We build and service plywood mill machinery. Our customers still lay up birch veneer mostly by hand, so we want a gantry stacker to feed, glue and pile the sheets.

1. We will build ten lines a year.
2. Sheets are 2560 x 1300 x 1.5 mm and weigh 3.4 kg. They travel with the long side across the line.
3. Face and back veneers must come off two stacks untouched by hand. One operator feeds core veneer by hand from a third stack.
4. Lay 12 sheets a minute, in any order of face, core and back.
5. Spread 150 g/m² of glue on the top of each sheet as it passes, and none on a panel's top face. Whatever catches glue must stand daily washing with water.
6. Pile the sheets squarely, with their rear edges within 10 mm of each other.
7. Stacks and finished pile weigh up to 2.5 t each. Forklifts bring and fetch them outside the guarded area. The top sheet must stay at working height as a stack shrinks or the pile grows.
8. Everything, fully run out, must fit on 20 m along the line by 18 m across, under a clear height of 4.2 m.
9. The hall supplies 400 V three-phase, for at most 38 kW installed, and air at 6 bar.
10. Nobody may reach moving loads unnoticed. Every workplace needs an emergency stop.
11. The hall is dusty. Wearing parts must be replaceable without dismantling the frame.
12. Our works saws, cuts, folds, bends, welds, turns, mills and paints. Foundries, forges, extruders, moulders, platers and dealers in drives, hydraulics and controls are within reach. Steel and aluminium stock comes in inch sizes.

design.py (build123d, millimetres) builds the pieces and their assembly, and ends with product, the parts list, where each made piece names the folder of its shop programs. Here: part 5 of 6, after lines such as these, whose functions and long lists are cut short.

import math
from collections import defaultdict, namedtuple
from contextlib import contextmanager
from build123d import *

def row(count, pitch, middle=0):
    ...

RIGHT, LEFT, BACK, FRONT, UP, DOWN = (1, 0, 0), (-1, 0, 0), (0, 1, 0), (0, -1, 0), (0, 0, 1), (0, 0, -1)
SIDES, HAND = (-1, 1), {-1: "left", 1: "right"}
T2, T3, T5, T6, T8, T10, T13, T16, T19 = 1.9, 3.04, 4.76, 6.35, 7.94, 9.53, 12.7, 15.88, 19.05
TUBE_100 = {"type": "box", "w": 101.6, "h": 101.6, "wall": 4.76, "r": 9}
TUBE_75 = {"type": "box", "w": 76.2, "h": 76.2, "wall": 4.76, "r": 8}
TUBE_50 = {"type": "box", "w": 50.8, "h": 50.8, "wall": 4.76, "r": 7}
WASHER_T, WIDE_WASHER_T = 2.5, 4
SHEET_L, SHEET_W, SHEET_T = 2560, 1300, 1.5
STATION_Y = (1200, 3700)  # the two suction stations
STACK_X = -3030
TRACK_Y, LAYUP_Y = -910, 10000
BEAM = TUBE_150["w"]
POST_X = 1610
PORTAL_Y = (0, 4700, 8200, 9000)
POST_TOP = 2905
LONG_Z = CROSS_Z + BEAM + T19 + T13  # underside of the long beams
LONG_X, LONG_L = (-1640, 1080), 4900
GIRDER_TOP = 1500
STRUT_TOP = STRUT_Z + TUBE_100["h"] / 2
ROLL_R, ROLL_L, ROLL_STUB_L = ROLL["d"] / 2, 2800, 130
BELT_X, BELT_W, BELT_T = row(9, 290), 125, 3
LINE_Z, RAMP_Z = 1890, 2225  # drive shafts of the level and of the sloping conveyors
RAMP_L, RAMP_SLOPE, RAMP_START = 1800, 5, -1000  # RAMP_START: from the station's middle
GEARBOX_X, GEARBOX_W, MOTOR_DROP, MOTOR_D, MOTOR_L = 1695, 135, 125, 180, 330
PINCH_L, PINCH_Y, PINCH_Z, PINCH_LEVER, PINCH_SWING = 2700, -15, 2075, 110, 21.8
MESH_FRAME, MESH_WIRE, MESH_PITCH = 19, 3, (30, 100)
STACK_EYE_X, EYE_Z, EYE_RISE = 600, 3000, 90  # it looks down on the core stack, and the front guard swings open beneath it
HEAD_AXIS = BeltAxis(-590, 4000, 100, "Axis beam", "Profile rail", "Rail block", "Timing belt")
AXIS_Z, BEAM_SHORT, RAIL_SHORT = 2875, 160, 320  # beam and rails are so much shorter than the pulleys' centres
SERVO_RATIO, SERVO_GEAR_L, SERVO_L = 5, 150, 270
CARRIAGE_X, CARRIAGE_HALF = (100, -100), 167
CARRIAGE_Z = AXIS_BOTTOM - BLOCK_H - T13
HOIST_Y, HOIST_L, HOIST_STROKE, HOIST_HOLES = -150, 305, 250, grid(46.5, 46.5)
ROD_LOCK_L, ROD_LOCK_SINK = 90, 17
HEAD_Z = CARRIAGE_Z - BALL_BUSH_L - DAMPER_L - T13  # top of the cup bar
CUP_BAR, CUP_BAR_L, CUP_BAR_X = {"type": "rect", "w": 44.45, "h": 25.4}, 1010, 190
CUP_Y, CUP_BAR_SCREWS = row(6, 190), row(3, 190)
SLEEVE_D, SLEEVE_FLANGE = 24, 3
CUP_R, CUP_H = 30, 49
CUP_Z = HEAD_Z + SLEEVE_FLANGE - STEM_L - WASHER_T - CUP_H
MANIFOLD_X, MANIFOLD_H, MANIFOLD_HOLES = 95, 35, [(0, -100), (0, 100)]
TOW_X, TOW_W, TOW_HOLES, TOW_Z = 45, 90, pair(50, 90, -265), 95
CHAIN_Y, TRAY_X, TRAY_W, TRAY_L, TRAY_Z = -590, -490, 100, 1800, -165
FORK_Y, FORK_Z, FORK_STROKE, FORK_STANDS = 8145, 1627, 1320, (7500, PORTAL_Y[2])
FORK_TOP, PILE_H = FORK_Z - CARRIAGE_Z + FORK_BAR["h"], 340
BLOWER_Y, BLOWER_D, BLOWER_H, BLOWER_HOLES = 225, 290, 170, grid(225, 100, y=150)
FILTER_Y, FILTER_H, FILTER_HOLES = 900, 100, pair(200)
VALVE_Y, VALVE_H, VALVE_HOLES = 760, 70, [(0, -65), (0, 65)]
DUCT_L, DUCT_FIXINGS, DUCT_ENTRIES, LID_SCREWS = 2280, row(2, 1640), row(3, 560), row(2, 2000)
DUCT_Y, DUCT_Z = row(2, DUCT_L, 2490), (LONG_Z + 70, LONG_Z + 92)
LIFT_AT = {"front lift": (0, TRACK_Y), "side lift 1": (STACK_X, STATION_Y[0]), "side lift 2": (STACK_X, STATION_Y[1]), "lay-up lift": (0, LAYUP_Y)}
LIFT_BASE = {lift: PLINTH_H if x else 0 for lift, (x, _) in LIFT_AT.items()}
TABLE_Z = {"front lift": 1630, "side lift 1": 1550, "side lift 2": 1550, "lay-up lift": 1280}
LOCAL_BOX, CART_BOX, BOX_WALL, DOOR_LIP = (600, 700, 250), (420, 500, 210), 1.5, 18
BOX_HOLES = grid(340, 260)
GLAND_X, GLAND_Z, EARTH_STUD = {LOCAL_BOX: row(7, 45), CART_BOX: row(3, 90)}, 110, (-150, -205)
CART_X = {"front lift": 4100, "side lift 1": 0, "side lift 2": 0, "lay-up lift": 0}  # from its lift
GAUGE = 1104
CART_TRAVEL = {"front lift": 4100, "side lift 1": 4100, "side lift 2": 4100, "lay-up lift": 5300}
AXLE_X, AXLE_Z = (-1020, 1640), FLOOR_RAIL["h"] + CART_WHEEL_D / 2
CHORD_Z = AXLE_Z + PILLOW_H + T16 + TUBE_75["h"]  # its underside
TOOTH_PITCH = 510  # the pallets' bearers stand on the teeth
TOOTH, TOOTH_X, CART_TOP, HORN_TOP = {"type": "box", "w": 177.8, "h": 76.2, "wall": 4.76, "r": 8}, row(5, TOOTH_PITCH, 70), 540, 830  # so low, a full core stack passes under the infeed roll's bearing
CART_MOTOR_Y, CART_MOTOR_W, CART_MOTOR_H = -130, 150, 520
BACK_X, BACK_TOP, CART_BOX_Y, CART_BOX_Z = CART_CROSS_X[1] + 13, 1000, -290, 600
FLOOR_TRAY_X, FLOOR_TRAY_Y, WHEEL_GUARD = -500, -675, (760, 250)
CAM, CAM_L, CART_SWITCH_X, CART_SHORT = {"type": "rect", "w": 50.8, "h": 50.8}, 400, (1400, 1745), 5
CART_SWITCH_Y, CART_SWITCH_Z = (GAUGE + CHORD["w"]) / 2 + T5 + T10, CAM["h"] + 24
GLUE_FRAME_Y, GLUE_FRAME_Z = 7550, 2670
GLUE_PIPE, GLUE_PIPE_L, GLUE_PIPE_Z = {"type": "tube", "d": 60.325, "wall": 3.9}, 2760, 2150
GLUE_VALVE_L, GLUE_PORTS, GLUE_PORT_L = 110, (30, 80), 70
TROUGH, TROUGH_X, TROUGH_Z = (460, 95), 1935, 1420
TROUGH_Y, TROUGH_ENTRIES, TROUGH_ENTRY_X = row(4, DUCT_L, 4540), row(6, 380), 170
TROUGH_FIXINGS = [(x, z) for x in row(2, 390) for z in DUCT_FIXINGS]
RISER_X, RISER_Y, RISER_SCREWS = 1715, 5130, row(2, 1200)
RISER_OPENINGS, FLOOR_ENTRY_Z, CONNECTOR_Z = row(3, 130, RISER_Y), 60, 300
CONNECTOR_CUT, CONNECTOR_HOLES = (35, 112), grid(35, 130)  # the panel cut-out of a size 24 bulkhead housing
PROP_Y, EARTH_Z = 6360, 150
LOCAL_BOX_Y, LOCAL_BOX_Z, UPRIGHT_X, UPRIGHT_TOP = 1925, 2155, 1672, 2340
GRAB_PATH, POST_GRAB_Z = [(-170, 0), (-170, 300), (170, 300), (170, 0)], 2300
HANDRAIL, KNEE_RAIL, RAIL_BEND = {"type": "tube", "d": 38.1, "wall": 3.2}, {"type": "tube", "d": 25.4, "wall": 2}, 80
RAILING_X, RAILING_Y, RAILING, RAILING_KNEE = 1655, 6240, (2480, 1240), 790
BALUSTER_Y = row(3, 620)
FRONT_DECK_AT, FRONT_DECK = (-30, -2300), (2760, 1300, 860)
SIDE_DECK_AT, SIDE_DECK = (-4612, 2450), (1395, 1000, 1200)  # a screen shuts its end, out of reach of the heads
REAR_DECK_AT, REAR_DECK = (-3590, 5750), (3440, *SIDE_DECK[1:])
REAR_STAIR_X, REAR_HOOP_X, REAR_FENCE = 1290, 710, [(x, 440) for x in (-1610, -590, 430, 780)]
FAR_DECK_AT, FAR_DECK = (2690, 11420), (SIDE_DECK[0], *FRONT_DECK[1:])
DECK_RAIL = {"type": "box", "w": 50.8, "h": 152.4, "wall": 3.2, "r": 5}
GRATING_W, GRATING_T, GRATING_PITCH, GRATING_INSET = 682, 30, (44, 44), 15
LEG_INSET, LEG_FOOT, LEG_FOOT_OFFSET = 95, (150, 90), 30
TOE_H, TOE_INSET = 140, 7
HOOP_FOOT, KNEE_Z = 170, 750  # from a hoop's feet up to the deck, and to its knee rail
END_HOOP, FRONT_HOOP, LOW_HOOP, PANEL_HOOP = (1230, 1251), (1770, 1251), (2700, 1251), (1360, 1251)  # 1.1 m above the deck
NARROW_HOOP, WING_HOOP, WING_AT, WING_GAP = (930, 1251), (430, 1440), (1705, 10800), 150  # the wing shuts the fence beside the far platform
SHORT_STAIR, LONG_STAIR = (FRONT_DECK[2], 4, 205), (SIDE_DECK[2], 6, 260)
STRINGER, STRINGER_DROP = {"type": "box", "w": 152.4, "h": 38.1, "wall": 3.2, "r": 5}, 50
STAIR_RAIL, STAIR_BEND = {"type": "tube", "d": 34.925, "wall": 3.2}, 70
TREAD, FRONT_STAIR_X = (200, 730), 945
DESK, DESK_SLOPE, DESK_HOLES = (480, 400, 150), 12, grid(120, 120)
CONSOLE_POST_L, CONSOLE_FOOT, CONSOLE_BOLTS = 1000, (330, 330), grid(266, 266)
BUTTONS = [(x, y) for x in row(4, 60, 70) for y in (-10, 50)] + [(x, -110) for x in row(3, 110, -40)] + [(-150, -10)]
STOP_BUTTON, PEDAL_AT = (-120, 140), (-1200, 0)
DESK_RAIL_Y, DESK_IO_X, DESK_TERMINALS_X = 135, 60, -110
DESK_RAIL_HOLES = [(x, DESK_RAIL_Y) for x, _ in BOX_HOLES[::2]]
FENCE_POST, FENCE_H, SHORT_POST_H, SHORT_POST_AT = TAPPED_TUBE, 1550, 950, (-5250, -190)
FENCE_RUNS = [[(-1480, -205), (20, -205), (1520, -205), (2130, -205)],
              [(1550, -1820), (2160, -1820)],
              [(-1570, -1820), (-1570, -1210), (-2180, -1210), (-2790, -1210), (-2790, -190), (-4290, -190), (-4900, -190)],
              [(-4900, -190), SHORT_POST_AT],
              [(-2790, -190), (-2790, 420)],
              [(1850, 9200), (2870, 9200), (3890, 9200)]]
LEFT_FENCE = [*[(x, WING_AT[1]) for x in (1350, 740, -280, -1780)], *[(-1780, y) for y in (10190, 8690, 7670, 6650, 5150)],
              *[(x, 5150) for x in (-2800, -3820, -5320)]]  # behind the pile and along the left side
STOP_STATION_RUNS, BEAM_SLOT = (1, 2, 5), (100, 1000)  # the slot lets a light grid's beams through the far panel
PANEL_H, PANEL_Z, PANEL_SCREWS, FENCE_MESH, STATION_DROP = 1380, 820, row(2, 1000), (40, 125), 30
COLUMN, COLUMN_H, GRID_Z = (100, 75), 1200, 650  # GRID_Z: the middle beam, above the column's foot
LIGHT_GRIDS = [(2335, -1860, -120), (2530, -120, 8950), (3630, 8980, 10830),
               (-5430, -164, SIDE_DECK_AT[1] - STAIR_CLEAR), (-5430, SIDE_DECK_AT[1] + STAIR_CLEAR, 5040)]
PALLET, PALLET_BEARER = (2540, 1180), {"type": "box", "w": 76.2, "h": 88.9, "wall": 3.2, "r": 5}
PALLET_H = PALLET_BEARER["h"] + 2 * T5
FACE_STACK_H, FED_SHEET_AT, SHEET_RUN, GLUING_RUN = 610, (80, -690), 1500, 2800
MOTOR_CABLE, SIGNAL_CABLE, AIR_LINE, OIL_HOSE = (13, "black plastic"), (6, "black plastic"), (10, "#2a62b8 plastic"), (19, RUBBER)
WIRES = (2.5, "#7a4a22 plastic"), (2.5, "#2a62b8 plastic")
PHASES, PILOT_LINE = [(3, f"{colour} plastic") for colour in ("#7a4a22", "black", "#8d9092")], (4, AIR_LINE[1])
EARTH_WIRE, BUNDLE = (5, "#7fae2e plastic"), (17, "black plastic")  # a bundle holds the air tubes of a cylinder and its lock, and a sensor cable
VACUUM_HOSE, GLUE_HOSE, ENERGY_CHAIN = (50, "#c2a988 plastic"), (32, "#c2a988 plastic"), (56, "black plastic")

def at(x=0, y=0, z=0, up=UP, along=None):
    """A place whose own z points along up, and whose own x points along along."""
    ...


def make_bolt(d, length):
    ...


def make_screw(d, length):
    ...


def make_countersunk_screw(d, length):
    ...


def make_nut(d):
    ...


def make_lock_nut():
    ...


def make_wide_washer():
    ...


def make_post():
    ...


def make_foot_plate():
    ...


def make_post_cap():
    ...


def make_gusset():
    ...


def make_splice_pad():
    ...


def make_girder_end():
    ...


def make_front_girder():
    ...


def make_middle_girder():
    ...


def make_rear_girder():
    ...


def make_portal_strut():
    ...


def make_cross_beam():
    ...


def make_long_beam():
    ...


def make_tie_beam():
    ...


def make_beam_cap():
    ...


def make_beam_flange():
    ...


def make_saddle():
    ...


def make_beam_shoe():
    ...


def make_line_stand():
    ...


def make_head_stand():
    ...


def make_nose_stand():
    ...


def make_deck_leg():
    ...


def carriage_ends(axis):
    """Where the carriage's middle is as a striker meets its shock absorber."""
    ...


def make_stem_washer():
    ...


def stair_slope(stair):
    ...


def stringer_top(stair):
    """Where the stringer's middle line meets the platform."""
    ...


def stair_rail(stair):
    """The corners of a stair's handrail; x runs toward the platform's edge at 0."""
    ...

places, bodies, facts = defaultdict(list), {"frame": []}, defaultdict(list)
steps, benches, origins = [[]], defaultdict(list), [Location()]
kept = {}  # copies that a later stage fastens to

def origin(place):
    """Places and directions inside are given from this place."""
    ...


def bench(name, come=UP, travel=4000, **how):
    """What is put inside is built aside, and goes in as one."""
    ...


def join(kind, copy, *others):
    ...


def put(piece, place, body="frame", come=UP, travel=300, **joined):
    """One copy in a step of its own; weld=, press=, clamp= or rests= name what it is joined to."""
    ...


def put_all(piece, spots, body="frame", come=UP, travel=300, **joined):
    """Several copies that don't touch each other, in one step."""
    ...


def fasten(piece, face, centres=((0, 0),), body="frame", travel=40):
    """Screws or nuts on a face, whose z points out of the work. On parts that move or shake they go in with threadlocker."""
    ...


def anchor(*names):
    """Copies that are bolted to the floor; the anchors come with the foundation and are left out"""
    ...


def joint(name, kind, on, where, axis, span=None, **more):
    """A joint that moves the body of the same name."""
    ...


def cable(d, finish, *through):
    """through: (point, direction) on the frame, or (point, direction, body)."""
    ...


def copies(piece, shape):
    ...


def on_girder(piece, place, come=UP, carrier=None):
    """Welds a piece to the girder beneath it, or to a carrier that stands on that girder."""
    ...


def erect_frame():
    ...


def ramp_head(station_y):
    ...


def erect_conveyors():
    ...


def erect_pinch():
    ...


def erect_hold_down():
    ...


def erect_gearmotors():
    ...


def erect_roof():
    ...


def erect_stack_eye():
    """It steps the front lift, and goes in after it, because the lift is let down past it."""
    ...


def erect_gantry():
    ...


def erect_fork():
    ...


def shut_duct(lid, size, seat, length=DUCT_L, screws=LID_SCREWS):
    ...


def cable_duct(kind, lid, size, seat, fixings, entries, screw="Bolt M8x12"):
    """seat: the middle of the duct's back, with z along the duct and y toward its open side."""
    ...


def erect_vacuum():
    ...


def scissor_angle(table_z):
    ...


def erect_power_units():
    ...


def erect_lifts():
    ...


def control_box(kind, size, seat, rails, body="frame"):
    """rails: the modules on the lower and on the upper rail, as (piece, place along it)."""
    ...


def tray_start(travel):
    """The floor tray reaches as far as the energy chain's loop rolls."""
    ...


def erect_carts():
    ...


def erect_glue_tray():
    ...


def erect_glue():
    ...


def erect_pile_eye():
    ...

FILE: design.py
def erect_trough():
    trays = []
    for k, y in enumerate(TROUGH_Y):
        for dy in DUCT_FIXINGS:
            on_girder("Trough bracket", at(POST_X + BEAM / 2, y + dy, TROUGH_Z - TUBE_50["h"] / 2, RIGHT), RIGHT)
        tray = cable_duct(*(("Riser trough", "Loom lid") if k == 2 else ("Trough", "Trough lid")), TROUGH, at(TROUGH_X, y, TROUGH_Z, FRONT), TROUGH_FIXINGS,
                          [(-TROUGH_ENTRY_X, z) for z in TROUGH_ENTRIES], "Screw M6x10")
        trays.append(tray)
        if y in (TROUGH_Y[0], TROUGH_Y[-1]):
            e = 1 if k else -1
            put("Trough end", at(TROUGH_X, y + e * DUCT_L / 2, TROUGH_Z + TROUGH[1] / 2, (0, e, 0)), come=(0, e, 0), weld=tray)
    put("Riser", at(RISER_X, RISER_Y, 0, UP, FRONT), come=RIGHT, travel=1000, weld=trays[2])
    for y in RISER_OPENINGS:
        put("Base connector", at(RISER_X, y, CONNECTOR_Z, LEFT), come=LEFT)
        fasten("Lid screw", at(RISER_X - 4, y, CONNECTOR_Z, LEFT), CONNECTOR_HOLES)
    earth = at(POST_X, PORTAL_Y[1] + BEAM / 2, EARTH_Z, BACK)
    put("Guard pad", earth, come=BACK, weld=kept["post", 1, 1])  # the frame's earth point, left bare
    put("Earth lug", earth * Pos(0, 0, T13), come=BACK)
    fasten("Bolt M8x12", earth * Pos(0, 0, T13 + 2))
    shut_duct("Riser lid", TROUGH, at(RISER_X, RISER_Y, TROUGH_Z / 2, UP, FRONT), TROUGH_Z, RISER_SCREWS)
    for s in SIDES:
        join("weld", leg("Girder prop", s * POST_X, PROP_Y, (-s, 0, 0), (s, 0, 0)), kept["girder", 1, s])
    uprights = [on_girder("Box upright", at(UPRIGHT_X, LOCAL_BOX_Y + y, GIRDER_TOP)) for y, _ in BOX_HOLES[::2]]
    put("Grab hoop", at(UPRIGHT_X - TUBE_50["w"] / 2, LOCAL_BOX_Y, UPRIGHT_TOP - 25, UP, BACK), weld=uprights)
    control_box("Local box", LOCAL_BOX, at(UPRIGHT_X + TUBE_50["w"] / 2, LOCAL_BOX_Y, LOCAL_BOX_Z, RIGHT),
                [[("Terminals", -110), ("Valve island", 70)], [("Power supply", -110), ("Remote IO", 60)]])
    put("Grab hoop", at(POST_X, PORTAL_Y[1] - BEAM / 2, POST_GRAB_Z, RIGHT, UP), come=RIGHT, weld=kept["post", 1, 1])
    for s in SIDES:
        with bench(f"{HAND[s]} railing"), origin(at(s * RAILING_X, RAILING_Y, GIRDER_TOP, RIGHT)):
            rail = put("Railing", at(), weld=kept["girder", 1, s])
            balusters = put_all("Baluster", [at(y, RAILING_KNEE, 0, BACK) for y in BALUSTER_Y], come=FRONT, weld=rail)
            put("Railing knee rail", at(-RAILING[0] / 2, RAILING_KNEE, 0, RIGHT), come=FRONT, travel=1000, weld=[rail, *balusters])


def leg(piece, x, y, toward, come=UP):
    """A leg on a foot whose anchor lies toward one side."""
    foot = anchor(put("Leg foot", at(x, y, 0, UP, toward) * Pos(LEG_FOOT_OFFSET, 0), come=come, travel=1000))
    return put(piece, at(x, y, T8), come=come, travel=1000, weld=foot)


def platform(name, kind, deck):
    """Returns the frame's tubes by the way that they face, and the gratings."""
    length, width, height = deck
    half_x, half_y = (length - DECK_RAIL["w"]) / 2, (width - DECK_RAIL["w"]) / 2
    middle, tubes = height - GRATING_T - DECK_RAIL["h"] / 2, {}
    for s in SIDES:
        legs = [leg(f"{kind} platform leg", x, s * (width - TUBE_75["w"]) / 2, (0, -s, 0)) for x in row(2, length - 2 * LEG_INSET)]
        tubes[0, s, 0] = put(f"{name} platform side", at(s * half_x, s * half_y, middle, (-s, 0, 0), (0, -s, 0)), weld=legs)
    for s in SIDES:
        place = at(s * half_x, -s * half_y, middle, (0, s, 0), (-s, 0, 0))
        tubes[s, 0, 0] = put(f"{kind} platform end", place, weld=[tubes[FRONT], tubes[BACK]])
    spots = [at(x, 0, height - GRATING_T) for x in row(length // GRATING_W, GRATING_W)]
    return tubes, put_all(f"{kind} grating", spots, weld=[tubes[FRONT], tubes[BACK]])


def edge(deck, facing, along, z=0):
    """A point on a platform's rim."""
    return (facing[0] * deck[0] / 2 or along, facing[1] * deck[1] / 2 or along, z)


def guard_rail(kind, size, deck, tubes, facing, along=0, bays=0, panel=False, toe=True):
    width, height = size
    r, rim = HANDRAIL["d"] / 2, HOOP_FOOT - GRATING_T
    with origin(at(*edge(deck, facing, along, deck[2] - HOOP_FOOT), facing, (-facing[1], facing[0], 0))):
        if toe:
            put(f"{kind} toe plate", at(0, rim + TOE_H / 2, -TOE_INSET - T5), come=BACK, weld=tubes[facing])
        with bench(f"{kind.lower()} guard on {tubes[facing]}", UP, 300):
            posts = [put(f"{kind} hoop", at(0, 0, r), weld=tubes[facing])]
            if bays == 2:
                posts.append(put("Middle post", at(0, 0, r, BACK), come=FRONT, weld=[tubes[facing], *posts]))
            for k in range(bays):
                put(f"{kind} knee rail", at(width * (k / bays - 0.5), KNEE_Z, r, RIGHT), come=FRONT, travel=1000, weld=posts)
        if panel:
            put(f"{kind} panel", at(0, (rim + height) / 2 + 5, -T2), come=BACK, travel=1200, weld=posts)
        for x in row(len(posts) + 1, width / len(posts)):
            put("Hoop plug", at(x, 0, r, FRONT), come=FRONT, press=posts[x == 0])
    return posts[0]


def stairs(kind, stair, deck, tubes, facing, along=0):
    height, treads, going = stair
    slope, corners = stair_slope(stair), stair_rail(stair)
    lean = Rot(0, 90 - math.degrees(slope), 0)
    with origin(at(*edge(deck, facing, along), UP, tuple(-Vector(facing)))), bench(f"stair {len(places['Stair tread'])}", LEFT, 500):
        spots = [at((T8 - stringer_top(stair)) / math.tan(slope), s * (TREAD[1] + STRINGER["h"]) / 2) for s in SIDES]
        sides = [put(f"{kind} stringer", spot * Pos(0, 0, T8) * lean, weld=[anchor(put("Stair foot", spot)), tubes[facing]]) for spot in spots]
        put_all("Stair tread", [at(-TREAD[0] / 2 - k * going, 0, height * (1 - k / treads) - GRATING_T) for k in range(treads)], weld=sides)
        for s, side in zip(SIDES, sides):
            y = s * (TREAD[1] / 2 + STRINGER["h"] + STAIR_RAIL["d"] / 2)
            with bench(f"rail on {side}", (0, s, 0), 300):
                rail = put(f"{kind} stair rail", at(0, y, 0, FRONT), weld=side)
                put(f"{kind} stair knee rail", at(corners[0][0], y, 620) * lean, come=DOWN, travel=1500, weld=rail)
            put_all("Rail plug", [at(x, y, z, DOWN) for x, z in (corners[0], corners[-1])], come=DOWN, travel=30, press=rail)


def console(name, place, turn):
    """Unturned, the desk falls toward -y. On a grating it is bolted to a second foot beneath."""
    with origin(place), bench(name):
        foot = put("Console foot", at())
        post = put("Console post", at(0, 0, T8) * Rot(0, 0, 90 + turn), weld=foot)
        outlet = Rot(0, 0, 90 + turn) * at(TUBE_100["w"] / 2, 0, 60, RIGHT)
        kept["outlet", name] = origins[-1] * outlet
        fasten("Post grommet", outlet)
        with origin(at(0, 0, T8 + CONSOLE_POST_L) * Rot(0, 0, turn) * Rot(DESK_SLOPE, 0, 0)):
            kept["desk", name] = origins[-1]
            put("Desk plate", at(), weld=post)
            desk = put("Desk", at(0, 0, T10))
            fasten("Bolt M8x12", at(0, 0, T10 + BOX_WALL), DESK_HOLES, travel=200)
            rail = put("DIN rail", at(0, DESK_RAIL_Y, T10 + BOX_WALL))
            fasten("Screw M6x10", at(0, 0, T10 + BOX_WALL + 1), DESK_RAIL_HOLES, travel=200)
            fasten("Nut M6", at(0, 0, T10, DOWN, LEFT), DESK_RAIL_HOLES)
            for piece, x in (("Terminals", DESK_TERMINALS_X), ("Desk IO", DESK_IO_X)):
                put(piece, at(x, DESK_RAIL_Y, T10 + BOX_WALL), clamp=rail)
            lid = put("Desk lid", at(0, 0, T10 + DESK[2]), clamp=desk)  # hinged and locked; drawn shut, without its hinges
            put_all("Push button", [at(*spot, T10 + DESK[2] + 2) for spot in BUTTONS], clamp=lid)
            put("Stop button", at(*STOP_BUTTON, T10 + DESK[2] + 2), clamp=lid)
    if place.position.Z:
        under = place * at(0, 0, -GRATING_T, DOWN)
        put("Console foot", under, come=DOWN)
        fasten("Bolt M8x60", place * Pos(0, 0, T8), CONSOLE_BOLTS, travel=200)
        fasten("Nut M8", under * Pos(0, 0, T8), CONSOLE_BOLTS)
    else:
        anchor(foot)


def erect_platforms():
    with origin(at(*FRONT_DECK_AT)), bench("front platform", FRONT):
        tubes, gratings = platform("Front", "Wide", FRONT_DECK)
        for facing in (LEFT, RIGHT):
            guard_rail("End", END_HOOP, FRONT_DECK, tubes, facing, bays=1)
        guard_rail("Front", FRONT_HOOP, FRONT_DECK, tubes, FRONT, (FRONT_HOOP[0] - LOW_HOOP[0]) / 2, bays=2)
        guard_rail("Back", LOW_HOOP, FRONT_DECK, tubes, BACK, panel=True)
        stairs("Short", SHORT_STAIR, FRONT_DECK, tubes, FRONT, FRONT_STAIR_X)
        console("front console", at(-1068, 393, FRONT_DECK[2]), -15)
        put("Foot switch", at(*PEDAL_AT, FRONT_DECK[2]), rests=gratings[0])
    with origin(at(*SIDE_DECK_AT)), bench("side platform", LEFT):
        tubes, _ = platform("Far", "Narrow", SIDE_DECK)
        for facing in (FRONT, BACK):
            guard_rail("Screen", PANEL_HOOP, SIDE_DECK, tubes, facing, panel=True, toe=False)
        rail = guard_rail("Narrow", NARROW_HOOP, SIDE_DECK, tubes, RIGHT, panel=True, toe=False)
        rail_top = SIDE_DECK[2] - HOOP_FOOT + NARROW_HOOP[1] + HANDRAIL["d"] / 2
        stop_station("Handrail stop station", at(SIDE_DECK[0] / 2 - T2, 22, rail_top - STATION_DROP, LEFT, FRONT), rail)
        stairs("Long", LONG_STAIR, SIDE_DECK, tubes, LEFT)
    console("side console", at(-7330, 2230), -90)
    with origin(at(*REAR_DECK_AT)), bench("rear platform", LEFT):
        tubes, gratings = platform("Side", "Narrow", REAR_DECK)
        guard_rail("Screen", PANEL_HOOP, REAR_DECK, tubes, FRONT, (PANEL_HOOP[0] - REAR_DECK[0]) / 2 + 30, bays=2)
        guard_rail("Front", FRONT_HOOP, REAR_DECK, tubes, FRONT, REAR_HOOP_X, bays=2)
        for facing in (LEFT, RIGHT):
            guard_rail("Narrow", NARROW_HOOP, REAR_DECK, tubes, facing, bays=1)
        stairs("Long", LONG_STAIR, REAR_DECK, tubes, BACK, REAR_STAIR_X)
        with origin(at(0, 0, REAR_DECK[2])):
            for spot in REAR_FENCE:
                fence_post(spot, gratings[int(spot[0] / GRATING_W + 2.5)])
            panel_stop(*fence_run(REAR_FENCE))
    with origin(at(*FAR_DECK_AT)), bench("far platform", BACK):
        tubes, gratings = platform("Far", "Wide", FAR_DECK)
        guard_rail("Screen", PANEL_HOOP, FAR_DECK, tubes, FRONT, bays=2, panel=True, toe=False)
        for facing in (LEFT, RIGHT):
            guard_rail("End", END_HOOP, FAR_DECK, tubes, facing, bays=1)
        stairs("Short", SHORT_STAIR, FAR_DECK, tubes, BACK)
        console("far console", at(-476, -87, FAR_DECK[2]), 90)
    with origin(at(*WING_AT)), bench("wing", BACK):
        feet = [anchor(put("Leg foot", at(x, LEG_FOOT_OFFSET, 0, UP, BACK))) for x in row(2, WING_HOOP[0])]
        frame = put("Wing hoop", at(0, 0, T8, BACK, LEFT), weld=feet)
        put("Wing panel", at(0, HANDRAIL["d"] / 2, T8 + (WING_HOOP[1] + WING_GAP) / 2, BACK), come=BACK, weld=frame)


def post_height(spot):
    return SHORT_POST_H if spot == SHORT_POST_AT else FENCE_H

def fence_post(spot, grating=None):
    with bench(f"fence post {len(places['Post plug']) + 1}", UP, 100):
        foot = put("Fence foot", at(*spot), weld=grating) if grating else anchor(put("Fence foot", at(*spot)))
        post = put("Short fence post" if spot == SHORT_POST_AT else "Fence post", at(*spot, T16), weld=foot)
        put("Post plug", at(*spot, post_height(spot)), press=post)


def beam_crossing(a, b):
    """How far from the middle of the panel between two posts a light grid crosses it, if one does."""
    return next((x - (a[0] + b[0]) / 2 for x, near, far in LIGHT_GRIDS if a[0] < x < b[0] and near < a[1] < far), None)


def fence_run(run):
    """Screws the panels between their posts, and returns the last with its place."""
    for a, b in zip(run, run[1:]):
        span, middle = Vector(b) - Vector(a), (Vector(a) + Vector(b)) / 2
        outward = span.normalized().cross(Vector(UP))
        place = at(middle.X, middle.Y, PANEL_Z, tuple(outward), tuple(span.normalized()))
        kind = "Slotted fence panel" if beam_crossing(a, b) else f"Fence panel {span.length:.0f}"
        panel = put(kind, place, come=BACK if run is FENCE_RUNS[-1] else tuple(outward))
        for s, spot in zip(SIDES, (a, b)):
            edge = place * at(s * ((span.length - FENCE_POST["w"]) / 2 - MESH_FRAME), 0, 0, (-s, 0, 0))
            fasten("Screw M6x25", edge, [(z, 0) for z in PANEL_SCREWS if PANEL_Z + z < post_height(spot)])
    return place, panel


def fence(runs):
    for spot in sorted({spot for run in runs for spot in run}):
        fence_post(spot)
    return [fence_run(run) for run in runs]


def stop_station(kind, seat, carrier):
    put("Stop button", seat * Pos(0, 0, 60), come=tuple(Plane(seat).z_dir), clamp=put(kind, seat, clamp=carrier))


def panel_stop(place, panel):
    stop_station("Stop station", at(*place.position, FRONT) * Pos(-70, PANEL_H / 2 - STATION_DROP, MESH_FRAME / 2), panel)


def erect_fence():
    panels = fence(FENCE_RUNS)
    for k in STOP_STATION_RUNS:
        panel_stop(*panels[k])


def erect_light_grids():
    for x, *ends in LIGHT_GRIDS:
        for stick, y, along in zip(("Light barrier", "Light receiver"), ends, (RIGHT, LEFT)):
            with origin(at(x, y, 0, UP, along)), bench(f"light column {len(places['Barrier column']) + 1}", UP, 100):
                put("Barrier column", at(0, -COLUMN[1] / 2, T16), weld=anchor(put("Fence foot", at())))
                middle = T16 + GRID_Z
                put(stick, at(0, T3 - COLUMN[1] / 2, middle, BACK), come=BACK)
                fasten("Screw M6x10", at(0, -COLUMN[1] / 2, middle, FRONT), [(0, z) for z in row(2, 800)])


def pallet(body, place, under):
    with origin(place), bench(f"pallet on {body}", UP, 100):
        lower = put("Pallet deck", at(), body, rests=under)
        spots = [at(x, -PALLET[1] / 2, PALLET_H / 2, BACK) for x in row(len(TOOTH_X), TOOTH_PITCH)]
        return put("Pallet deck", at(0, 0, PALLET_H - T5), body, weld=put_all("Pallet bearer", spots, body, weld=lower))


def pick_place():
    """The carriage's middle as it picks; its working stroke lies midway between the shock absorbers."""
    return HEAD_AXIS.middle + STACK_X / 2


def sheet_lift():
    """How far the raised cups hang over a stack, and the slope of a sheet that they hold."""
    rise = AXIS_Z + CUP_Z - TABLE_Z["side lift 1"] - PALLET_H - FACE_STACK_H - SHEET_T
    return rise, round(math.degrees(math.atan2(rise, pick_place() + CUP_BAR_X + CUP_R - STACK_X + SHEET_L / 2)), 1)


def erect_load():
    seat = at(CART_X["front lift"], TRACK_Y, CART_TOP)
    put("Core stack", seat * Pos(0, 0, PALLET_H), "front cart", rests=pallet("front cart", seat, kept["teeth", "front cart"]))
    for lift, stack, x in (("front lift", "Started stack", 120), ("side lift 1", "Face stack", 0), ("side lift 2", "Face stack", 0), ("lay-up lift", "Laid pile", 0)):
        seat, body = at(*LIFT_AT[lift], TABLE_Z[lift]), f"{lift} table"
        put(stack, seat * Pos(x, 0, PALLET_H), body, *((BACK, 1500) if stack == "Laid pile" else (UP, 300)), rests=pallet(body, seat, kept["table", lift]))
    for k, y in enumerate(STATION_Y):
        # The head lifts the top sheet by its leading end, drags it across, and lets it fall on the sloping belts.
        lift, sheet = f"side lift {k + 1}", f"top sheet {k + 1}"
        top = TABLE_Z[lift] + PALLET_H + FACE_STACK_H
        put("Face sheet", at(STACK_X, y, top), sheet, LEFT, 3000)
        joint(sheet, "turn-slide", "frame", (STACK_X - SHEET_L / 2, y, top), RIGHT, about=FRONT, loose=True, range={"slide": [0, -STACK_X], "turn": [0, sheet_lift()[1]]})
    put("Veneer sheet", at(0, LAYUP_Y, FORK_TOP), "sheet on the fork", UP, 100)
    joint("sheet on the fork", "slide", "lay-up lift table", (0, LAYUP_Y, FORK_TOP), UP, (-pile_drop(), 0), loose=True, after={"fork travel": FORK_STROKE})
    lying_sheet("infeed", at(*FED_SHEET_AT, LINE_Z, UP, BACK), FRONT)


def lying_sheet(conveyor_name, seat, come, distance=SHEET_RUN, **more):
    name, lying = f"{conveyor_name} sheet", seat * Pos(0, 0, ROLL_R + BELT_T)
    put("Veneer sheet", lying * Rot(0, 0, 90), name, come, 8000 if seat.position.Y > 0 else 200)
    joint(name, "slide", "frame", lying.position, tuple(Plane(seat).x_dir), (0, distance), loose=True, **more)


def pile_drop():
    return round(FORK_TOP - TABLE_Z["lay-up lift"] - PALLET_H - PILE_H, 2)


def erect_sheets():
    for k, y in enumerate(STATION_Y):
        lying_sheet(f"ramp {k + 1}", ramp_head(y) * Pos(-RAMP_START, 0, 0), LEFT)
    lying_sheet("gluing", at(0, 6100, LINE_Z, UP, BACK), FRONT, GLUING_RUN)
    lying_sheet("merge", at(0, 4550, LINE_Z, UP, BACK), FRONT, after={"gluing sheet": SHEET_RUN})


def rounded(d, corners, body="frame"):
    """The points and directions of a run through these corners, with bends of a little over three diameters."""
    spots = [Vector(corner) for corner in corners]
    spots = [b for a, b in zip([None, *spots], spots) if a is None or (b - a).length > 1]
    legs = [b - a for a, b in zip(spots, spots[1:])]
    through = [(spots[0], legs[0])]
    for corner, a, b in zip(spots[1:], legs, legs[1:]):
        cut = min(max(3.6 * d * math.tan(math.radians(a.get_angle(b)) / 2), d), 0.49 * a.length, 0.49 * b.length)
        through += [(corner - a.normalized() * cut, a), (corner + b.normalized() * cut, b)]
    return [(tuple(spot), tuple(heading.normalized()), body) for spot, heading in through + [(spots[-1], legs[-1])]]


def run(kind, *corners, body="frame"):
    cable(*kind, *rounded(kind[0], corners, body))


def on(place, *spots):
    return [tuple((place * Pos(*spot)).position) for spot in spots]


def lane():
    """A base connector for the next cable, and the cable's offset from its neighbours."""
    k = len(facts["cables"])
    return RISER_OPENINGS[k % 3], 14 * (k // 3 % 4 - 1.5)


def to_connector(end, aside, half):
    """Corners inside the riser to the upper or lower half of a connector's back."""
    z = CONNECTOR_Z + half * (28 - aside)
    return [(TROUGH_X - TROUGH_ENTRY_X + aside, end, z), (RISER_X, end, z)]


def by_trough(y):
    """Corners from above the trough's nearest entry to a base connector."""
    entry = min((middle + dy for middle in TROUGH_Y for dy in TROUGH_ENTRIES if abs(middle + dy - RISER_Y) > 300), key=lambda spot: abs(spot - y))
    (end, aside), x, z = lane(), TROUGH_X - TROUGH_ENTRY_X, TROUGH_Z + 45
    return [(x, entry, z + 125), (x, entry, z + aside / 2), (x + aside, end, z + aside / 2), *to_connector(end, aside, 1)]


def by_floor(*spots):
    """Corners along the floor, then under the line's middle to a base connector."""
    end, aside = lane()
    return [*[(x, y, 10) for x, y in spots], (aside, spots[-1][1], 10), (aside, end + aside, 10), (1450, end + aside, 10),
            (1620, end + aside, FLOOR_ENTRY_Z), (TROUGH_X - TROUGH_ENTRY_X + aside, end + aside, FLOOR_ENTRY_Z), *to_connector(end, aside, -1)]


def by_beam(y):
    """Corners from before the beam duct's nearest entry, down the second right post, to a base connector."""
    entry = min((middle + dy for middle in DUCT_Y for dy in DUCT_ENTRIES), key=lambda spot: abs(spot - y))
    aside, x, behind = lane()[1], LONG_X[1] + BEAM / 2 + T13 + 22, PORTAL_Y[1] + 160
    z = DUCT_Z[1] + aside / 2
    return [(x + 130, entry, z), (x, entry, z), (x, behind, z), (x, behind, POST_TOP - 100), (POST_X + aside, behind - 70, POST_TOP - 350),
            (POST_X + aside, behind - 70, 1850), (TROUGH_X - TROUGH_ENTRY_X, behind - 70, 1700), *by_trough(behind)]


def over_strut(above):
    """Corners along the last strut, under the fork's axis, to a base connector."""
    y = PORTAL_Y[-1]
    return [(1350, y, STRUT_TOP + above), (1500, y + 110, 1570), (POST_X + 130, y + 110, 1570), *by_trough(y)]


def earth_box(box, size, terminals_x, body="frame"):
    """From the earth terminal to the box's stud, and on to the door's."""
    x, y = EARTH_STUD
    run(EARTH_WIRE, *on(box, (terminals_x - 30, -160, 25), (terminals_x - 30, y, 25), (x, y, 12)), body=body)
    run(EARTH_WIRE, *on(box, (x, y, 18), (x, y + 110, size[2] / 2), (x, y, size[2] - 12)), body=body)


def from_local_box(x, start):
    """Corners from a module out through the gland at x."""
    return on(places["Local box"][0], start, (x, -290, GLAND_Z), (x, -440, GLAND_Z))


def wire_conveyors():
    for drive, _, y, _, side in kept["drive shafts"]:
        box, below = on(kept["gearbox", drive], *[(-MOTOR_D / 2 - 10, -MOTOR_DROP - drop, GEARBOX_W + 120) for drop in (52, 165)])
        onward = by_trough(y - 100) if side > 0 else [(-1500, y - 35, 1570), (-1350, PORTAL_Y[-1], STRUT_TOP + 8), *over_strut(8)]
        run(MOTOR_CABLE, box, below, *onward)
    box = places["Local box"][0]
    earth_box(box, LOCAL_BOX, -110)
    for dx, wire in zip((-8, 8), WIRES):
        run(wire, *on(box, (dx - 110, -100, 25), (dx - 110, 67.5, 25)))
        run(wire, *on(box, (dx - 110, 192.5, 25), (dx - 110, 240 - dx, 25), (10 - dx, 240 - dx, 25), (10 - dx, 180, 25)))
        run(wire, *on(box, (dx + 60, 80, 25), (dx + 60, -65, 25)))
    supply, bus, _, _, *nips, air = GLAND_X[LOCAL_BOX]
    run(MOTOR_CABLE, *from_local_box(supply, (supply, -160, 25)), *by_trough(1700))
    run((10, SIGNAL_CABLE[1]), *from_local_box(bus, (0, 80, 60)), *by_trough(1700))
    run(AIR_LINE, *from_local_box(air, (130, -195, 25)), *by_trough(2100))
    for barrel, x in zip(places["Nip cylinder"], nips):
        out = on(barrel, (0, 110, 0))[0]
        fork = (out[0], out[1], 1720)
        run(BUNDLE, *from_local_box(x, (x + 20, -195, 25)), (1750, 1320, 1620), (1400, 1290, 1620), (out[0], 600, 1620), (out[0], out[1], 1620), fork)
        for z, kind in ((45, AIR_LINE), (105, SIGNAL_CABLE), (165, AIR_LINE)):
            cable(*kind, (fork, UP), (on(barrel, (0, 32, z))[0], FRONT, f"{HAND[1 if out[0] > 0 else -1]} nip cylinder"))
    x, y, z = on(kept["stack eye"], (0, -35, -40))[0]  # its lead follows the bracket and the cross beam to the beam duct
    run(SIGNAL_CABLE, (x, y, z), (x, y, z + 40), (x + 30, y, z + 40), (x + 30, y, EYE_Z), (x + 30, -100, EYE_Z), (1320, -100, EYE_Z), (1320, -100, DUCT_Z[1]), *by_beam(0))
    for drive, *_ in kept["drive shafts"]:
        plug = on(kept["sheet eye", drive.removesuffix(" drive")], (18, -30, 0))[0]  # its lead leaves between the last belt's strands
        onward = over_strut(26)[1:] if drive == "outfeed drive" else [(1700, plug[1], 1600), *by_trough(plug[1])]
        run(SIGNAL_CABLE, plug, (1400, *plug[1:]), (1400, plug[1], 1600), *onward)
    for eye in kept["skew eyes"]:
        plug, out = on(eye, (0, -35, 40), (0, -35, 100))
        run(SIGNAL_CABLE, plug, out, (out[0], 92, out[2]), (out[0], 92, 2200), (1330, 92, 2200), (1500, 130, 2150), (1500, 130, 1600), (1700, 130, 1600), *by_trough(0))
    x, y, z = on(kept["pile eye"], (0, -55, 0))[0]
    run(SIGNAL_CABLE, (x, y, z), (x + 80, y - 150, z), (x + 80, PORTAL_Y[-1], STRUT_TOP + 20), *over_strut(20))
    (near, far), outside = places["Junction box"], POST_X + BEAM / 2 + 10
    run(SIGNAL_CABLE, *on(near, (0, -52, 60), (0, -160, 60)), *by_beam(near.position.Y))
    run(SIGNAL_CABLE, *on(far, (60, -52, 60), (60, -300, 60)), (outside, PORTAL_Y[2], GLUE_FRAME_Z), (outside, PORTAL_Y[2], 1750), *by_trough(PORTAL_Y[2]))
    valve = places["Glue valve"][0]
    run(SIGNAL_CABLE, *on(valve, (-38, 150, GLUE_VALVE_L / 2), (-300, 150, GLUE_VALVE_L / 2)), *on(far, (-230, 0, 60), (-130, 0, 60)))
    pilot = on(valve, (38, 150, GLUE_VALVE_L / 2), (110, 150, GLUE_VALVE_L / 2))
    run(AIR_LINE, *pilot, (outside + 20, *pilot[1][1:]), (outside + 20, pilot[1][1], 1750), *by_trough(pilot[1][1] + 200))
    end = RISER_OPENINGS[0]
    run((10, EARTH_WIRE[1]), *on(places["Earth lug"][0], (38, 0, 5), (75, 0, 5)), (1640, end, FLOOR_ENTRY_Z), (TROUGH_X - TROUGH_ENTRY_X, end, FLOOR_ENTRY_Z), *to_connector(end, 0, -1))


def wire_fork():
    for dx, kind in ((-20, MOTOR_CABLE), (20, SIGNAL_CABLE)):
        socket = on(kept["servo face", "fork"], (dx, 73, SERVO_GEAR_L + SERVO_L - 40))[0]
        run(kind, socket, (*socket[:2], 1200), *by_floor((socket[0] + 250, socket[1])))
    for switch in kept["switches", "fork"]:
        plug, below = on(switch, (0, -20, 6), (0, -110, 50))
        run(SIGNAL_CABLE, plug, below, (below[0], below[1] - 120, below[2]), *by_floor((below[0], below[1] - 120)))


def wire_gantry():
    top = LONG_Z + BEAM + T13
    for k, (s, y) in enumerate(zip(SIDES, STATION_Y)):
        travel, head, x = f"head {k + 1} travel", f"head {k + 1} lift", CARRIAGE_X[k]
        for dx, kind in ((-20, MOTOR_CABLE), (20, SIGNAL_CABLE)):
            run(kind, *on(kept["servo face", f"head {k + 1}"], *[(dx, up, SERVO_GEAR_L + SERVO_L - 40) for up in (73, 190)]), *by_beam(y + 200))
        box = on(places["Blower"][k], (45 * s, 170, BLOWER_H + 100))[0]
        run(MOTOR_CABLE, box, (1330, box[1], top + 60), *by_beam(box[1] + 300))
        valve, inlet = places["Vacuum valve"][k], places["Vacuum filter"][k]
        run(SIGNAL_CABLE, *on(valve, (40 * s, 35, 55), (240 * s, 35, 55)), *by_beam(valve.position.Y))
        run(AIR_LINE, *on(valve, (40 * s, -35, 55), (240 * s, -35, 55)), *by_beam(valve.position.Y))  # pilot air
        blow = on(valve, (-40 * s, 0, VALVE_H / 2))[0]
        cable(40, MOTOR_CABLE[1], (on(places["Blower"][k], (-57, 280, 50))[0], (0, s, 0)), (blow, RIGHT))  # blows the sheet off
        start, end = Vector(on(inlet, (0, -45, FILTER_H + 105))[0]), Vector(on(valve, (0, 0, VALVE_H + 20))[0])
        crown, chord = (start + end) / 2, Vector(end.X - start.X, end.Y - start.Y).normalized()
        cable(*VACUUM_HOSE, (start, UP), ((start.X, start.Y, 3470), UP), ((crown.X, crown.Y, 3620), chord), ((end.X, end.Y, 3470), DOWN), (end, DOWN))
        cable(*VACUUM_HOSE, (on(inlet, (0, -85, FILTER_H))[0], (0, -s, 0)), (on(places["Blower"][k], (57, 280, 50))[0], (0, -s, 0)))
        low, fixed = AXIS_Z + TRAY_Z + T3 + ENERGY_CHAIN[0] / 2, TRAY_X + TOW_X
        port = on(valve, (40 * s, 0, VALVE_H / 2))[0]
        run(VACUUM_HOSE, port, (1450, port[1], port[2]), (1450, y + CHAIN_Y, low + 330), (1450, y + CHAIN_Y, low + 20), (fixed, y + CHAIN_Y, low))
        gland, down = GLAND_X[LOCAL_BOX][2 + k], [(1390, y + CHAIN_Y - 30, low + 420), (1390, y + CHAIN_Y - 30, low + 20)]
        to_trough = by_beam(y + CHAIN_Y)[:-2]
        run(BUNDLE, *from_local_box(gland, (15 + 22 * k, -195, 25)), *by_trough(2100)[:2], *to_trough[::-1], *down, (fixed, y + CHAIN_Y - 18, low))
        into_box = [(850, y + CHAIN_Y - 40, low + 5), (900, y + CHAIN_Y - 40, low + 80), *on(places["Junction box"][0], (-80, 130, 60), (-80, 52, 60))]
        onward = into_box if k else [*down[::-1], *by_beam(y + CHAIN_Y)]
        eye, beside = on(kept["level eye", k], (0, -55, 0), (0, -85, 0))
        run(SIGNAL_CABLE, eye, beside, (beside[0], beside[1], low + 60), (beside[0] + 60, y + CHAIN_Y - 40, low + 60), (beside[0] + 150, y + CHAIN_Y - 40, low + 5), *onward)
        high, bend = AXIS_Z + TOW_Z + (T5 + ENERGY_CHAIN[0]) / 2, (fixed + x + TOW_X) / 2 - (carriage_ends(HEAD_AXIS)[1] - HEAD_AXIS.middle) / 2
        cable(*ENERGY_CHAIN, ((fixed, y + CHAIN_Y, low), LEFT), ((bend, y + CHAIN_Y, low), LEFT), ((bend - (high - low) / 2, y + CHAIN_Y, (low + high) / 2), UP),
              ((bend, y + CHAIN_Y, high), RIGHT), ((x + TOW_X + TOW_W, y + CHAIN_Y, high), RIGHT, travel))
        with origin(at(x, y, AXIS_Z)):
            cable(32, VACUUM_HOSE[1], ((TOW_X + TOW_W, CHAIN_Y, high - AXIS_Z), RIGHT, travel), ((330, -420, 20), (0, 0.8, -0.6), travel),
                  ((MANIFOLD_X, -112, HEAD_Z + T13 + MANIFOLD_H / 2), BACK, head))
            cable(*SIGNAL_CABLE, ((TOW_X + TOW_W, CHAIN_Y, high - AXIS_Z + 20), RIGHT, travel), ((350, -420, 20), (0, 0.8, -0.6), travel),
                  ((MANIFOLD_X + 19, -112, HEAD_Z + T13 + MANIFOLD_H - 5), BACK, head))  # vacuum switch
            for z, kind in ((-T13 - ROD_LOCK_L / 2, PILOT_LINE), (15, AIR_LINE), (HOIST_L / 2, SIGNAL_CABLE), (HOIST_L - 15, AIR_LINE)):
                round_plate = [((CARRIAGE_HALF + 45, HOIST_Y - 110, CARRIAGE_Z), (0, 0.5, -0.87), travel)] * (z < 0)  # to the rod lock
                cable(*kind, ((TOW_X + TOW_W, CHAIN_Y + 15, high - AXIS_Z), RIGHT, travel), *round_plate, ((33, HOIST_Y - 15, CARRIAGE_Z + T13 + z), LEFT, travel))
            for n, (outlet, cup) in enumerate(zip(row(len(CUP_Y), 30), CUP_Y)):
                cable(*AIR_LINE, ((MANIFOLD_X + 34, outlet, HEAD_Z + T13 + MANIFOLD_H / 2), RIGHT, head),
                      ((CUP_BAR_X + 70, (outlet + cup) / 2, HEAD_Z + 75), (0, math.copysign(0.9, cup), 0.4), head),  # slack for the stem's float
                      ((CUP_BAR_X, cup, HEAD_Z + SLEEVE_FLANGE + WASHER_T + 22), DOWN, f"{head} stem {n + 1}"))
        for switch in kept["switches", f"head {k + 1}"]:
            plug, above = on(switch, (0, -20, 6), (0, -60, 50))
            run(SIGNAL_CABLE, plug, above, (1230, above[1], above[2] + 60), *by_beam(y))


def wire_floor():
    front_way, far_way = [(-1900, -1950), (-1900, 330)], [(-1550, 10950), (-1550, 9400), (-1300, 9250), (-1300, 8600)]
    for k, unit in enumerate(places["Hydraulic power unit"]):
        start, out = on(unit, (240, 0, 600), (420, 0, 600))
        run(MOTOR_CABLE, start, out, *by_floor(out[:2]))
    for n, (lift, (x, y)) in enumerate(LIFT_AT.items()):
        unit = places["Hydraulic power unit"][y > PORTAL_Y[1]]
        for s in SIDES:
            ram, aside = kept["ram", lift, s], 22 * s
            port, out = on(unit, (-240, 80 * (n % 3 - 1) + aside, 485), (-450 + aside, 80 * (n % 3 - 1) + aside, 485))
            lane_x = -1330 + aside if x else -1390 + aside
            over_base = ((600, 120), (1300, 90)) if x else ((150, 120), (-30, 25), (-1030, 25), (-1180, 80), (-1290, 80))
            corners = [(x + along, y + aside, LIFT_BASE[lift] + z) for along, z in over_base]
            corners += [(lane_x, y + aside, 40), (lane_x, out[1] + math.copysign(200, y - out[1]), 20), (*out[:2], 20), out, port]
            cable(*OIL_HOSE, (on(ram, (120, 0, 60))[0], tuple(Plane(ram).z_dir), f"{lift} {HAND[s]} cylinder"), *rounded(OIL_HOSE[0], corners))
            beside = [Vector(corner) + Vector(0, 0, 14) for corner in corners]  # the position sensor's lead is tied to the hose
            cable(*SIGNAL_CABLE, (on(ram, (160, 0, 46))[0], tuple(Plane(ram).z_dir), f"{lift} {HAND[s]} cylinder"), *rounded(OIL_HOSE[0], beside))
        cart, track = lift.replace("lift", "cart"), at(x, y, along=LEFT if x else RIGHT)
        tow, fixed, low = CART_X[lift] + AXLE_X[0], tray_start(CART_TRAVEL[lift]) + 100, T3 + 20
        with origin(track):
            bend = (AXLE_X[0] + CART_TRAVEL[lift] + tow) / 2 + 150  # long enough for the whole travel
            cable(40, ENERGY_CHAIN[1], ((fixed, FLOOR_TRAY_Y, low), RIGHT), ((bend, FLOOR_TRAY_Y, low), RIGHT), ((bend + 125, FLOOR_TRAY_Y, low + 125), UP),
                  ((bend, FLOOR_TRAY_Y, low + 250), LEFT), ((tow, -GAUGE / 2 - 72, low + 250), LEFT, cart))
        with origin(kept["cart", cart]):
            box = at(BACK_X + TUBE_50["w"] / 2, CART_BOX_Y, CART_BOX_Z, RIGHT)
            inside = lambda x, y: on(box, (x, y, 25 if y < 0 else 110), (x, -235, GLAND_Z), (x, -380, GLAND_Z))
            earth_box(box, CART_BOX, -90, cart)
            for dx, wire in zip(row(5, 9), (*PHASES, EARTH_WIRE, SIGNAL_CABLE)):  # the last carries the bus and both torque-off channels
                run(wire, *on(box, (dx - 90, -100, 25), (dx - 90, -30 - dx, 25), (dx + 45, -30 - dx, 25), (dx + 45, 45, 25)), body=cart)
            run(MOTOR_CABLE, *inside(-90, -160), (1950, -GAUGE / 2, CHORD_Z - 10), (AXLE_X[0] + 230, -GAUGE / 2, CHORD_Z - 10),
                (AXLE_X[0] + 150, -GAUGE / 2 - 72, CHORD_Z), (AXLE_X[0], -GAUGE / 2 - 72, low + 250), body=cart)
            hood = (AXLE_X[1] + 100, CART_MOTOR_Y - CART_MOTOR_W / 2, 480)
            run(MOTOR_CABLE, *on(box, (20, 45, GLAND_Z)), *inside(0, 0)[1:], (hood[0] + 55, hood[1], 220), (hood[0] + 55, hood[1], 400), hood, body=cart)
            for switch_x, dx in zip(CART_SWITCH_X, (-4, 4)):
                switch = (switch_x, CART_SWITCH_Y + 6)
                run(SIGNAL_CABLE, *on(box, (70 + dx, 45, GLAND_Z)), *inside(90 + dx, 0)[1:], (1930, switch[1], CHORD_Z - 20 - dx), (*switch, CHORD_Z - 20 - dx),
                    (*switch, CART_SWITCH_Z + 20), body=cart)
        start, out = on(track, (fixed, FLOOR_TRAY_Y, low), (-1330, FLOOR_TRAY_Y, 10))
        run(MOTOR_CABLE, start, *by_floor(out[:2], *([] if x else [(-1330, 330 if y < 0 else 8600)])))
    for name, way_in in (("front", front_way), ("side", []), ("far", far_way)):
        desk = kept["desk", f"{name} console"]
        x, y, _ = desk.position
        contacts, terminals, inputs = T10 + DESK[2] - 43, DESK_RAIL_Y - 30, DESK_RAIL_Y - 45
        outlet, outside = on(kept["outlet", f"{name} console"], (0, 0, -TUBE_100["w"] / 2), (0, 0, 190))
        for start in ((DESK_TERMINALS_X + 25, terminals), (DESK_IO_X, inputs)):  # the stop circuit's cable, and 24 V with the bus
            run((8, SIGNAL_CABLE[1]), *on(desk, (*start, T10 + 20), (start[0], 20, T10 + 45), (0, 0, T10 + 45), (0, 0, -20)), (x, y, desk.position.Z - 200),
                *([(x, y, 60), (x + 150, y, 60), *by_floor((x + 300, y), *way_in)] if way_in else [outlet, outside, *by_floor(outside[:2])]))
        buttons = [(spot, DESK_IO_X + across, inputs, 2) for spot, across in zip(sorted(BUTTONS), row(len(BUTTONS), 12))]
        for (across, along), end_x, end_y, count in buttons + [(STOP_BUTTON, DESK_TERMINALS_X - 10, terminals, 4)]:  # the stop button has two channels
            for aside, wire in zip(row(count, 5), 2 * WIRES):
                run(wire, *on(desk, (across + aside, along, contacts), (across + aside, along, contacts - 25), (end_x + aside, end_y - 25, contacts - 35),
                              (end_x + aside, end_y - 25, T10 + 32), (end_x + aside, end_y, T10 + 32)))
    x, y, z = on(places["Foot switch"][0], (-4, 75, 20))[0]
    run(SIGNAL_CABLE, (x, y, z), (x, y + 56, z), *by_floor((x, y + 56), *front_way))
    with origin(at(*FRONT_DECK_AT, FRONT_DECK[2] + 7)):  # the operator's air hose
        cable(*AIR_LINE, ((80, 643, 680), (0, -0.3, -0.95)), ((120, 480, 200), (0, -0.5, -0.87)), ((0, 150, 0), FRONT), ((200, 0, 0), RIGHT),
              ((300, 220, 0), BACK), ((-150, 320, 0), LEFT), ((-650, 300, 0), LEFT), ((-1015, 380, 600), (-0.5, 0, 0.87)))
    sticks = [stick for both in zip(places["Light barrier"], places["Light receiver"]) for stick in both]
    ways = ([(2435, -1950), *front_way], [(2435, 330)], [(2630, 330)], [(2630, 8600)], [(3730, 8600)], [(3730, 10950), *far_way],
            [(-5530, 330)], [(-5530, 2400)], [(-5530, 2500)], [(-5530, 4930)])
    for stick, way_in in zip(sticks, ways):
        foot, low, out = on(stick, *[(0, math.copysign(drop, -Plane(stick).y_dir.Z), z) for drop, z in ((450, 20), (635, 20), (635, 78))])
        outward = math.copysign(1, out[0])
        beside = (out[0] + 100 * outward, out[1] - math.copysign(25, Plane(stick).z_dir.Y))
        run(SIGNAL_CABLE, foot, low, out, (out[0] + 70 * outward, *out[1:]), (*beside, out[2]), *by_floor(beside, *way_in))
    for station, way_in in zip(places["Stop station"], (front_way, [(-4500, -330), (-4500, 330)], [(3200, 8600)], [])):
        x, y, z = on(station, (0, -11, 20))[0]
        run(SIGNAL_CABLE, (x, y, z), *by_floor((x, y), (x, y - 90), *way_in))
    x, y, z = on(places["Handrail stop station"][0], (0, -11, 20))[0]  # its lead goes down through the grating, beside the deck's end tube
    run(SIGNAL_CABLE, (x, y, z), (x, y, SIDE_DECK[2] + 40), (x - 63, y, SIDE_DECK[2] + 40), *by_floor((x - 63, y)))
    tank = places["Glue tank"][0]
    start, out = on(tank, (470, -340, 150), (470, -460, 150))
    run(MOTOR_CABLE, start, out, *by_floor(out[:2]))
    pipe_y, down_y = PORTAL_Y[2], PORTAL_Y[3] - 110  # the hoses go down between the outfeed's deck tube and the last strut
    feed, bypass = on(tank, (470, 600, 150), (470, 340, 150)), on(tank, (0, 200, 1100), (0, 200, 850))
    for z, ends in zip(GLUE_PORTS, (bypass, feed)):
        x = GLUE_PIPE_L / 2 + z
        run(GLUE_HOSE, (x, pipe_y + GLUE_PORT_L, GLUE_PIPE_Z), (x, down_y, GLUE_PIPE_Z), (x, down_y, ends[0][2]), *ends)
    x, wash = -GLUE_PIPE_L / 2 - 40, on(tank, (-150, 0, 1150), (-150, 0, 940))
    cable(*GLUE_HOSE, ((x, pipe_y, GLUE_PIPE_Z), LEFT), *rounded(GLUE_HOSE[0], [(x - 95, pipe_y + 120, GLUE_PIPE_Z), (x - 95, down_y, GLUE_PIPE_Z), (x, down_y, wash[0][2]), *wash]))
    drain = on(places["Drain spigot"][0], (0, 0, 40), (0, 0, 190))
    run(VACUUM_HOSE, *drain, *on(tank, (100, 100, 1100), (100, 100, 850)))


# Supply rails. The cabinets are left out: their cables and the air line plug into the base connectors.
#   400 V 3~ 50 Hz, 100 A, from the main switch    24 V 20 A, from the supply in the local box    air at 6 bar
# Each motor has its breaker and overload trip in the cabinets, with its starter or drive; the boxes have fused terminals.
# Load                            driver or input                                        cable
#   7 conveyor motors, 2.6 A        an inverter each, 7 A peak, brake and encoder ports    4G1.5 hybrid, through the trough
#   3 servos, 6.5 A, 17 A peak      a servo drive each, 20 A peak, brake port              4G2.5 + 2 and encoder cable, beam duct or floor
#   2 blowers, 4.9 A                motor starters 6.3 A                                   4G1.5, beam duct
#   2 oil pumps, 8.2 A, valves      motor starters 10 A, safe outputs 2 A                  4G2.5 hybrid, floor
#   glue pump, 3.4 A                inverter, 7 A peak                                     4G1.5, floor
#   4 cart motors, 2.6 A            inverter in its box, 6 A peak, brake and encoder ports 4G1.5 hybrid with bus and torque-off pairs, floor chain
#   valves: pinch, hoists, locks    remote I/O outputs 2 A                                 inside the local box
#   reed and vacuum switches        remote I/O inputs                                      in the bundles, with the air tubes
#   vacuum valves, glue valve       outputs 2 A in the cabinets                            sensor cable, beam duct or trough
#   6 limits, 13 eyes, pedal        inputs in the cabinets                                 sensor cables
#   36 push buttons                 an input each of their desk's I/O module               two wires each; 24 V and bus cable to the desk
#   8 cart switches                 two inputs of each cart's inverter                     sensor cables on the cart
#   frame, boxes and doors          the supply's earth                                     25 mm2 to the frame, 6 mm2 to each stud
#   8 stop buttons, 5 light grids   two-channel safe inputs, on cables of their own: they take the torque off every drive,
#                                   drop the brakes, shut the lift valves and stop the pumps
# A cart runs only while its button is held. The grid across its track is muted for as long as that button is held
# and the cart's encoder puts it in the gate; its lift is then locked.
def erect_cables():
    wire_conveyors()
    wire_gantry()
    wire_fork()
    wire_floor()


def erect_show():
    """The belts carry their sheets on, the fork lays one on the pile and both heads fetch the next; then the lifts go down and the carts run."""
    both = lambda axis, *values: {f"head {k + 1} {axis}": value for k, value in enumerate(values)}
    top_sheets = lambda move, value: {f"top sheet {k + 1}.{move}": value for k in range(len(STATION_Y))}
    table = lambda lift, z: {lift: round(scissor_angle(z - LIFT_BASE[lift]) - scissor_angle(TABLE_Z[lift] - LIFT_BASE[lift]), 2)}
    belts = {drive: round(math.degrees(SHEET_RUN / (ROLL_R + BELT_T))) for drive, *_ in kept["drive shafts"]}
    sheets = {body: SHEET_RUN for body in bodies if body.endswith(" sheet")}
    glue_belts = {f"{name} drive": round(math.degrees(GLUING_RUN / (ROLL_R + BELT_T))) for name in ("gluing", "outfeed")}
    stems = lambda value: {body: value for body in bodies if " stem " in body}
    rise, slope = sheet_lift()
    facts["show"] = [
        {"move": {"pinch": PINCH_SWING - 1}, "seconds": 0.3},
        {"move": both("travel", *(pick_place() - x for x in CARRIAGE_X)) | belts | sheets | {"fork travel": FORK_STROKE}, "seconds": 1.5},
        {"move": both("lift", -HOIST_STROKE, -HOIST_STROKE) | stems(round(HOIST_STROKE - rise, 1)) | {"pinch": 0, "sheet on the fork": -pile_drop()}, "seconds": 0.5},
        {"move": both("lift", 0, 0) | stems(0) | top_sheets("turn", slope), "seconds": 0.5},
        {"move": both("travel", *(pick_place() - STACK_X - x for x in CARRIAGE_X)) | top_sheets("slide", -STACK_X) | glue_belts | {"gluing sheet": GLUING_RUN}, "seconds": 1.6},
        {"move": top_sheets("turn", 0), "seconds": 0.3},
        {"move": table("front lift", 540) | table("side lift 1", 1200) | table("side lift 2", 1200) | table("lay-up lift", 900)
                 | {"front cart": -1200, "side cart 1": 2100, "side cart 2": 2100, "lay-up cart": 2500}, "seconds": 2.4}]
    stem = (CARRIAGE_X[0] + CUP_BAR_X, STATION_Y[0] + CUP_Y[0])
    facts["spec"] = {"grams": 16000000, "volts": 400, "watts": 38000, "flows": [
        {"of": "air", "bar": 0.25, "in": [*stem, AXIS_Z + CUP_Z + 10], "out": [*stem, AXIS_Z + HEAD_Z + 20], "bore": 5},
        {"of": "glue", "bar": 0.8, "in": [GLUE_PIPE_L / 2 + 30, PORTAL_Y[2], GLUE_PIPE_Z], "out": [-GLUE_PIPE_L / 2 - 30, PORTAL_Y[2], GLUE_PIPE_Z], "bore": 18}]}
    facts["carries"] = [{"on": [kept["table", "front lift"]], "newtons": 25000}, {"on": kept["teeth", "front cart"], "newtons": 25000}]


if __name__ == "__main__":
    erect_frame()
    erect_fork()
    erect_glue_tray()
    erect_conveyors()
    erect_glue()
    erect_pinch()
    erect_hold_down()
    erect_trough()
    erect_gearmotors()
    erect_roof()
    erect_gantry()
    erect_vacuum()
    erect_pile_eye()
    erect_sheets()
    erect_power_units()
    erect_fence()
    erect_lifts()
    erect_stack_eye()
    erect_carts()
    erect_load()
    fence([LEFT_FENCE])
    erect_platforms()
    erect_light_grids()
    erect_cables()
    erect_show()
    assembly = Compound(children=[
        *copies("Bolt M8x30", make_bolt(8, 30)),  # Bolt M8x30
        *copies("Bolt M8x60", make_bolt(8, 60)),  # Bolt M8x60
        *copies("Bolt M8x12", make_bolt(8, 12)),  # Bolt M8x12
        *copies("Bolt M10x25", make_bolt(10, 25)),  # Bolt M10x25
        *copies("Bolt M10x60", make_bolt(10, 60)),  # Bolt M10x60
        *copies("Bolt M10x70", make_bolt(10, 70)),  # Bolt M10x70
        *copies("Bolt M14x35", make_bolt(14, 35)),  # Bolt M14x35
        *copies("Bolt M14x50", make_bolt(14, 50)),  # Bolt M14x50
        *copies("Bolt M16x30", make_bolt(16, 30)),  # Bolt M16x30
        *copies("Screw M6x10", make_screw(6, 10)),  # Screw M6x10
        *copies("Screw M6x12", make_screw(6, 12)),  # Screw M6x12

        *copies("Screw M8x30", make_screw(8, 30)),  # Screw M8x30
        *copies("Screw M6x20", make_screw(6, 20)),  # Screw M6x20
        *copies("Screw M6x25", make_screw(6, 25)),  # Screw M6x25
        *copies("Screw M6x45", make_screw(6, 45)),  # Screw M6x45
        *copies("Screw M5x20", make_screw(5, 20)),  # Screw M5x20
        *copies("Screw M8x16", make_screw(8, 16)),  # Screw M8x16
        *copies("Screw M8x25", make_screw(8, 25)),  # Screw M8x25
        *copies("Screw M8x35", make_screw(8, 35)),  # Screw M8x35
        *copies("Screw M8x100", make_screw(8, 100)),  # Screw M8x100
        *copies("Screw M10x25", make_screw(10, 25)),  # Screw M10x25
        *copies("Screw M10x16", make_screw(10, 16)),  # Screw M10x16
        *copies("Keeper screw", make_countersunk_screw(16, 60)),  # Keeper screw
        *copies("Nut M6", make_nut(6)),  # Nut M6
        *copies("Nut M8", make_nut(8)),  # Nut M8
        *copies("Nut M10", make_nut(10)),  # Nut M10
        *copies("Lock nut M10", make_lock_nut()),  # Lock nut M10
        *copies("Washer M14", make_stem_washer()),  # Washer M14
        *copies("Wide washer", make_wide_washer()),  # Wide washer
        *copies("Post", make_post()),  # Post
        *copies("Foot plate", make_foot_plate()),  # Foot plate
        *copies("Post cap", make_post_cap()),  # Post cap
        *copies("Gusset", make_gusset()),  # Gusset
        *copies("Splice pad", make_splice_pad()),  # Splice pad
        *copies("Girder end", make_girder_end()),  # Girder end
        *copies("Front girder", make_front_girder()),  # Front girder
        *copies("Middle girder", make_middle_girder()),  # Middle girder
        *copies("Rear girder", make_rear_girder()),  # Rear girder
        *copies("Portal strut", make_portal_strut()),  # Portal strut
        *copies("Cross beam", make_cross_beam()),  # Cross beam
        *copies("Long beam", make_long_beam()),  # Long beam
        *copies("Tie beam", make_tie_beam()),  # Tie beam
        *copies("Beam cap", make_beam_cap()),  # Beam cap
        *copies("Beam flange", make_beam_flange()),  # Beam flange
        *copies("Saddle", make_saddle()),  # Saddle
        *copies("Beam shoe", make_beam_shoe()),  # Beam shoe
        *copies("Line stand", make_line_stand()),  # Line stand
        *copies("Head stand", make_head_stand()),  # Head stand
        *copies("Nose stand", make_nose_stand()),  # Nose stand
        *copies("Deck leg", make_deck_leg()),  # Deck leg
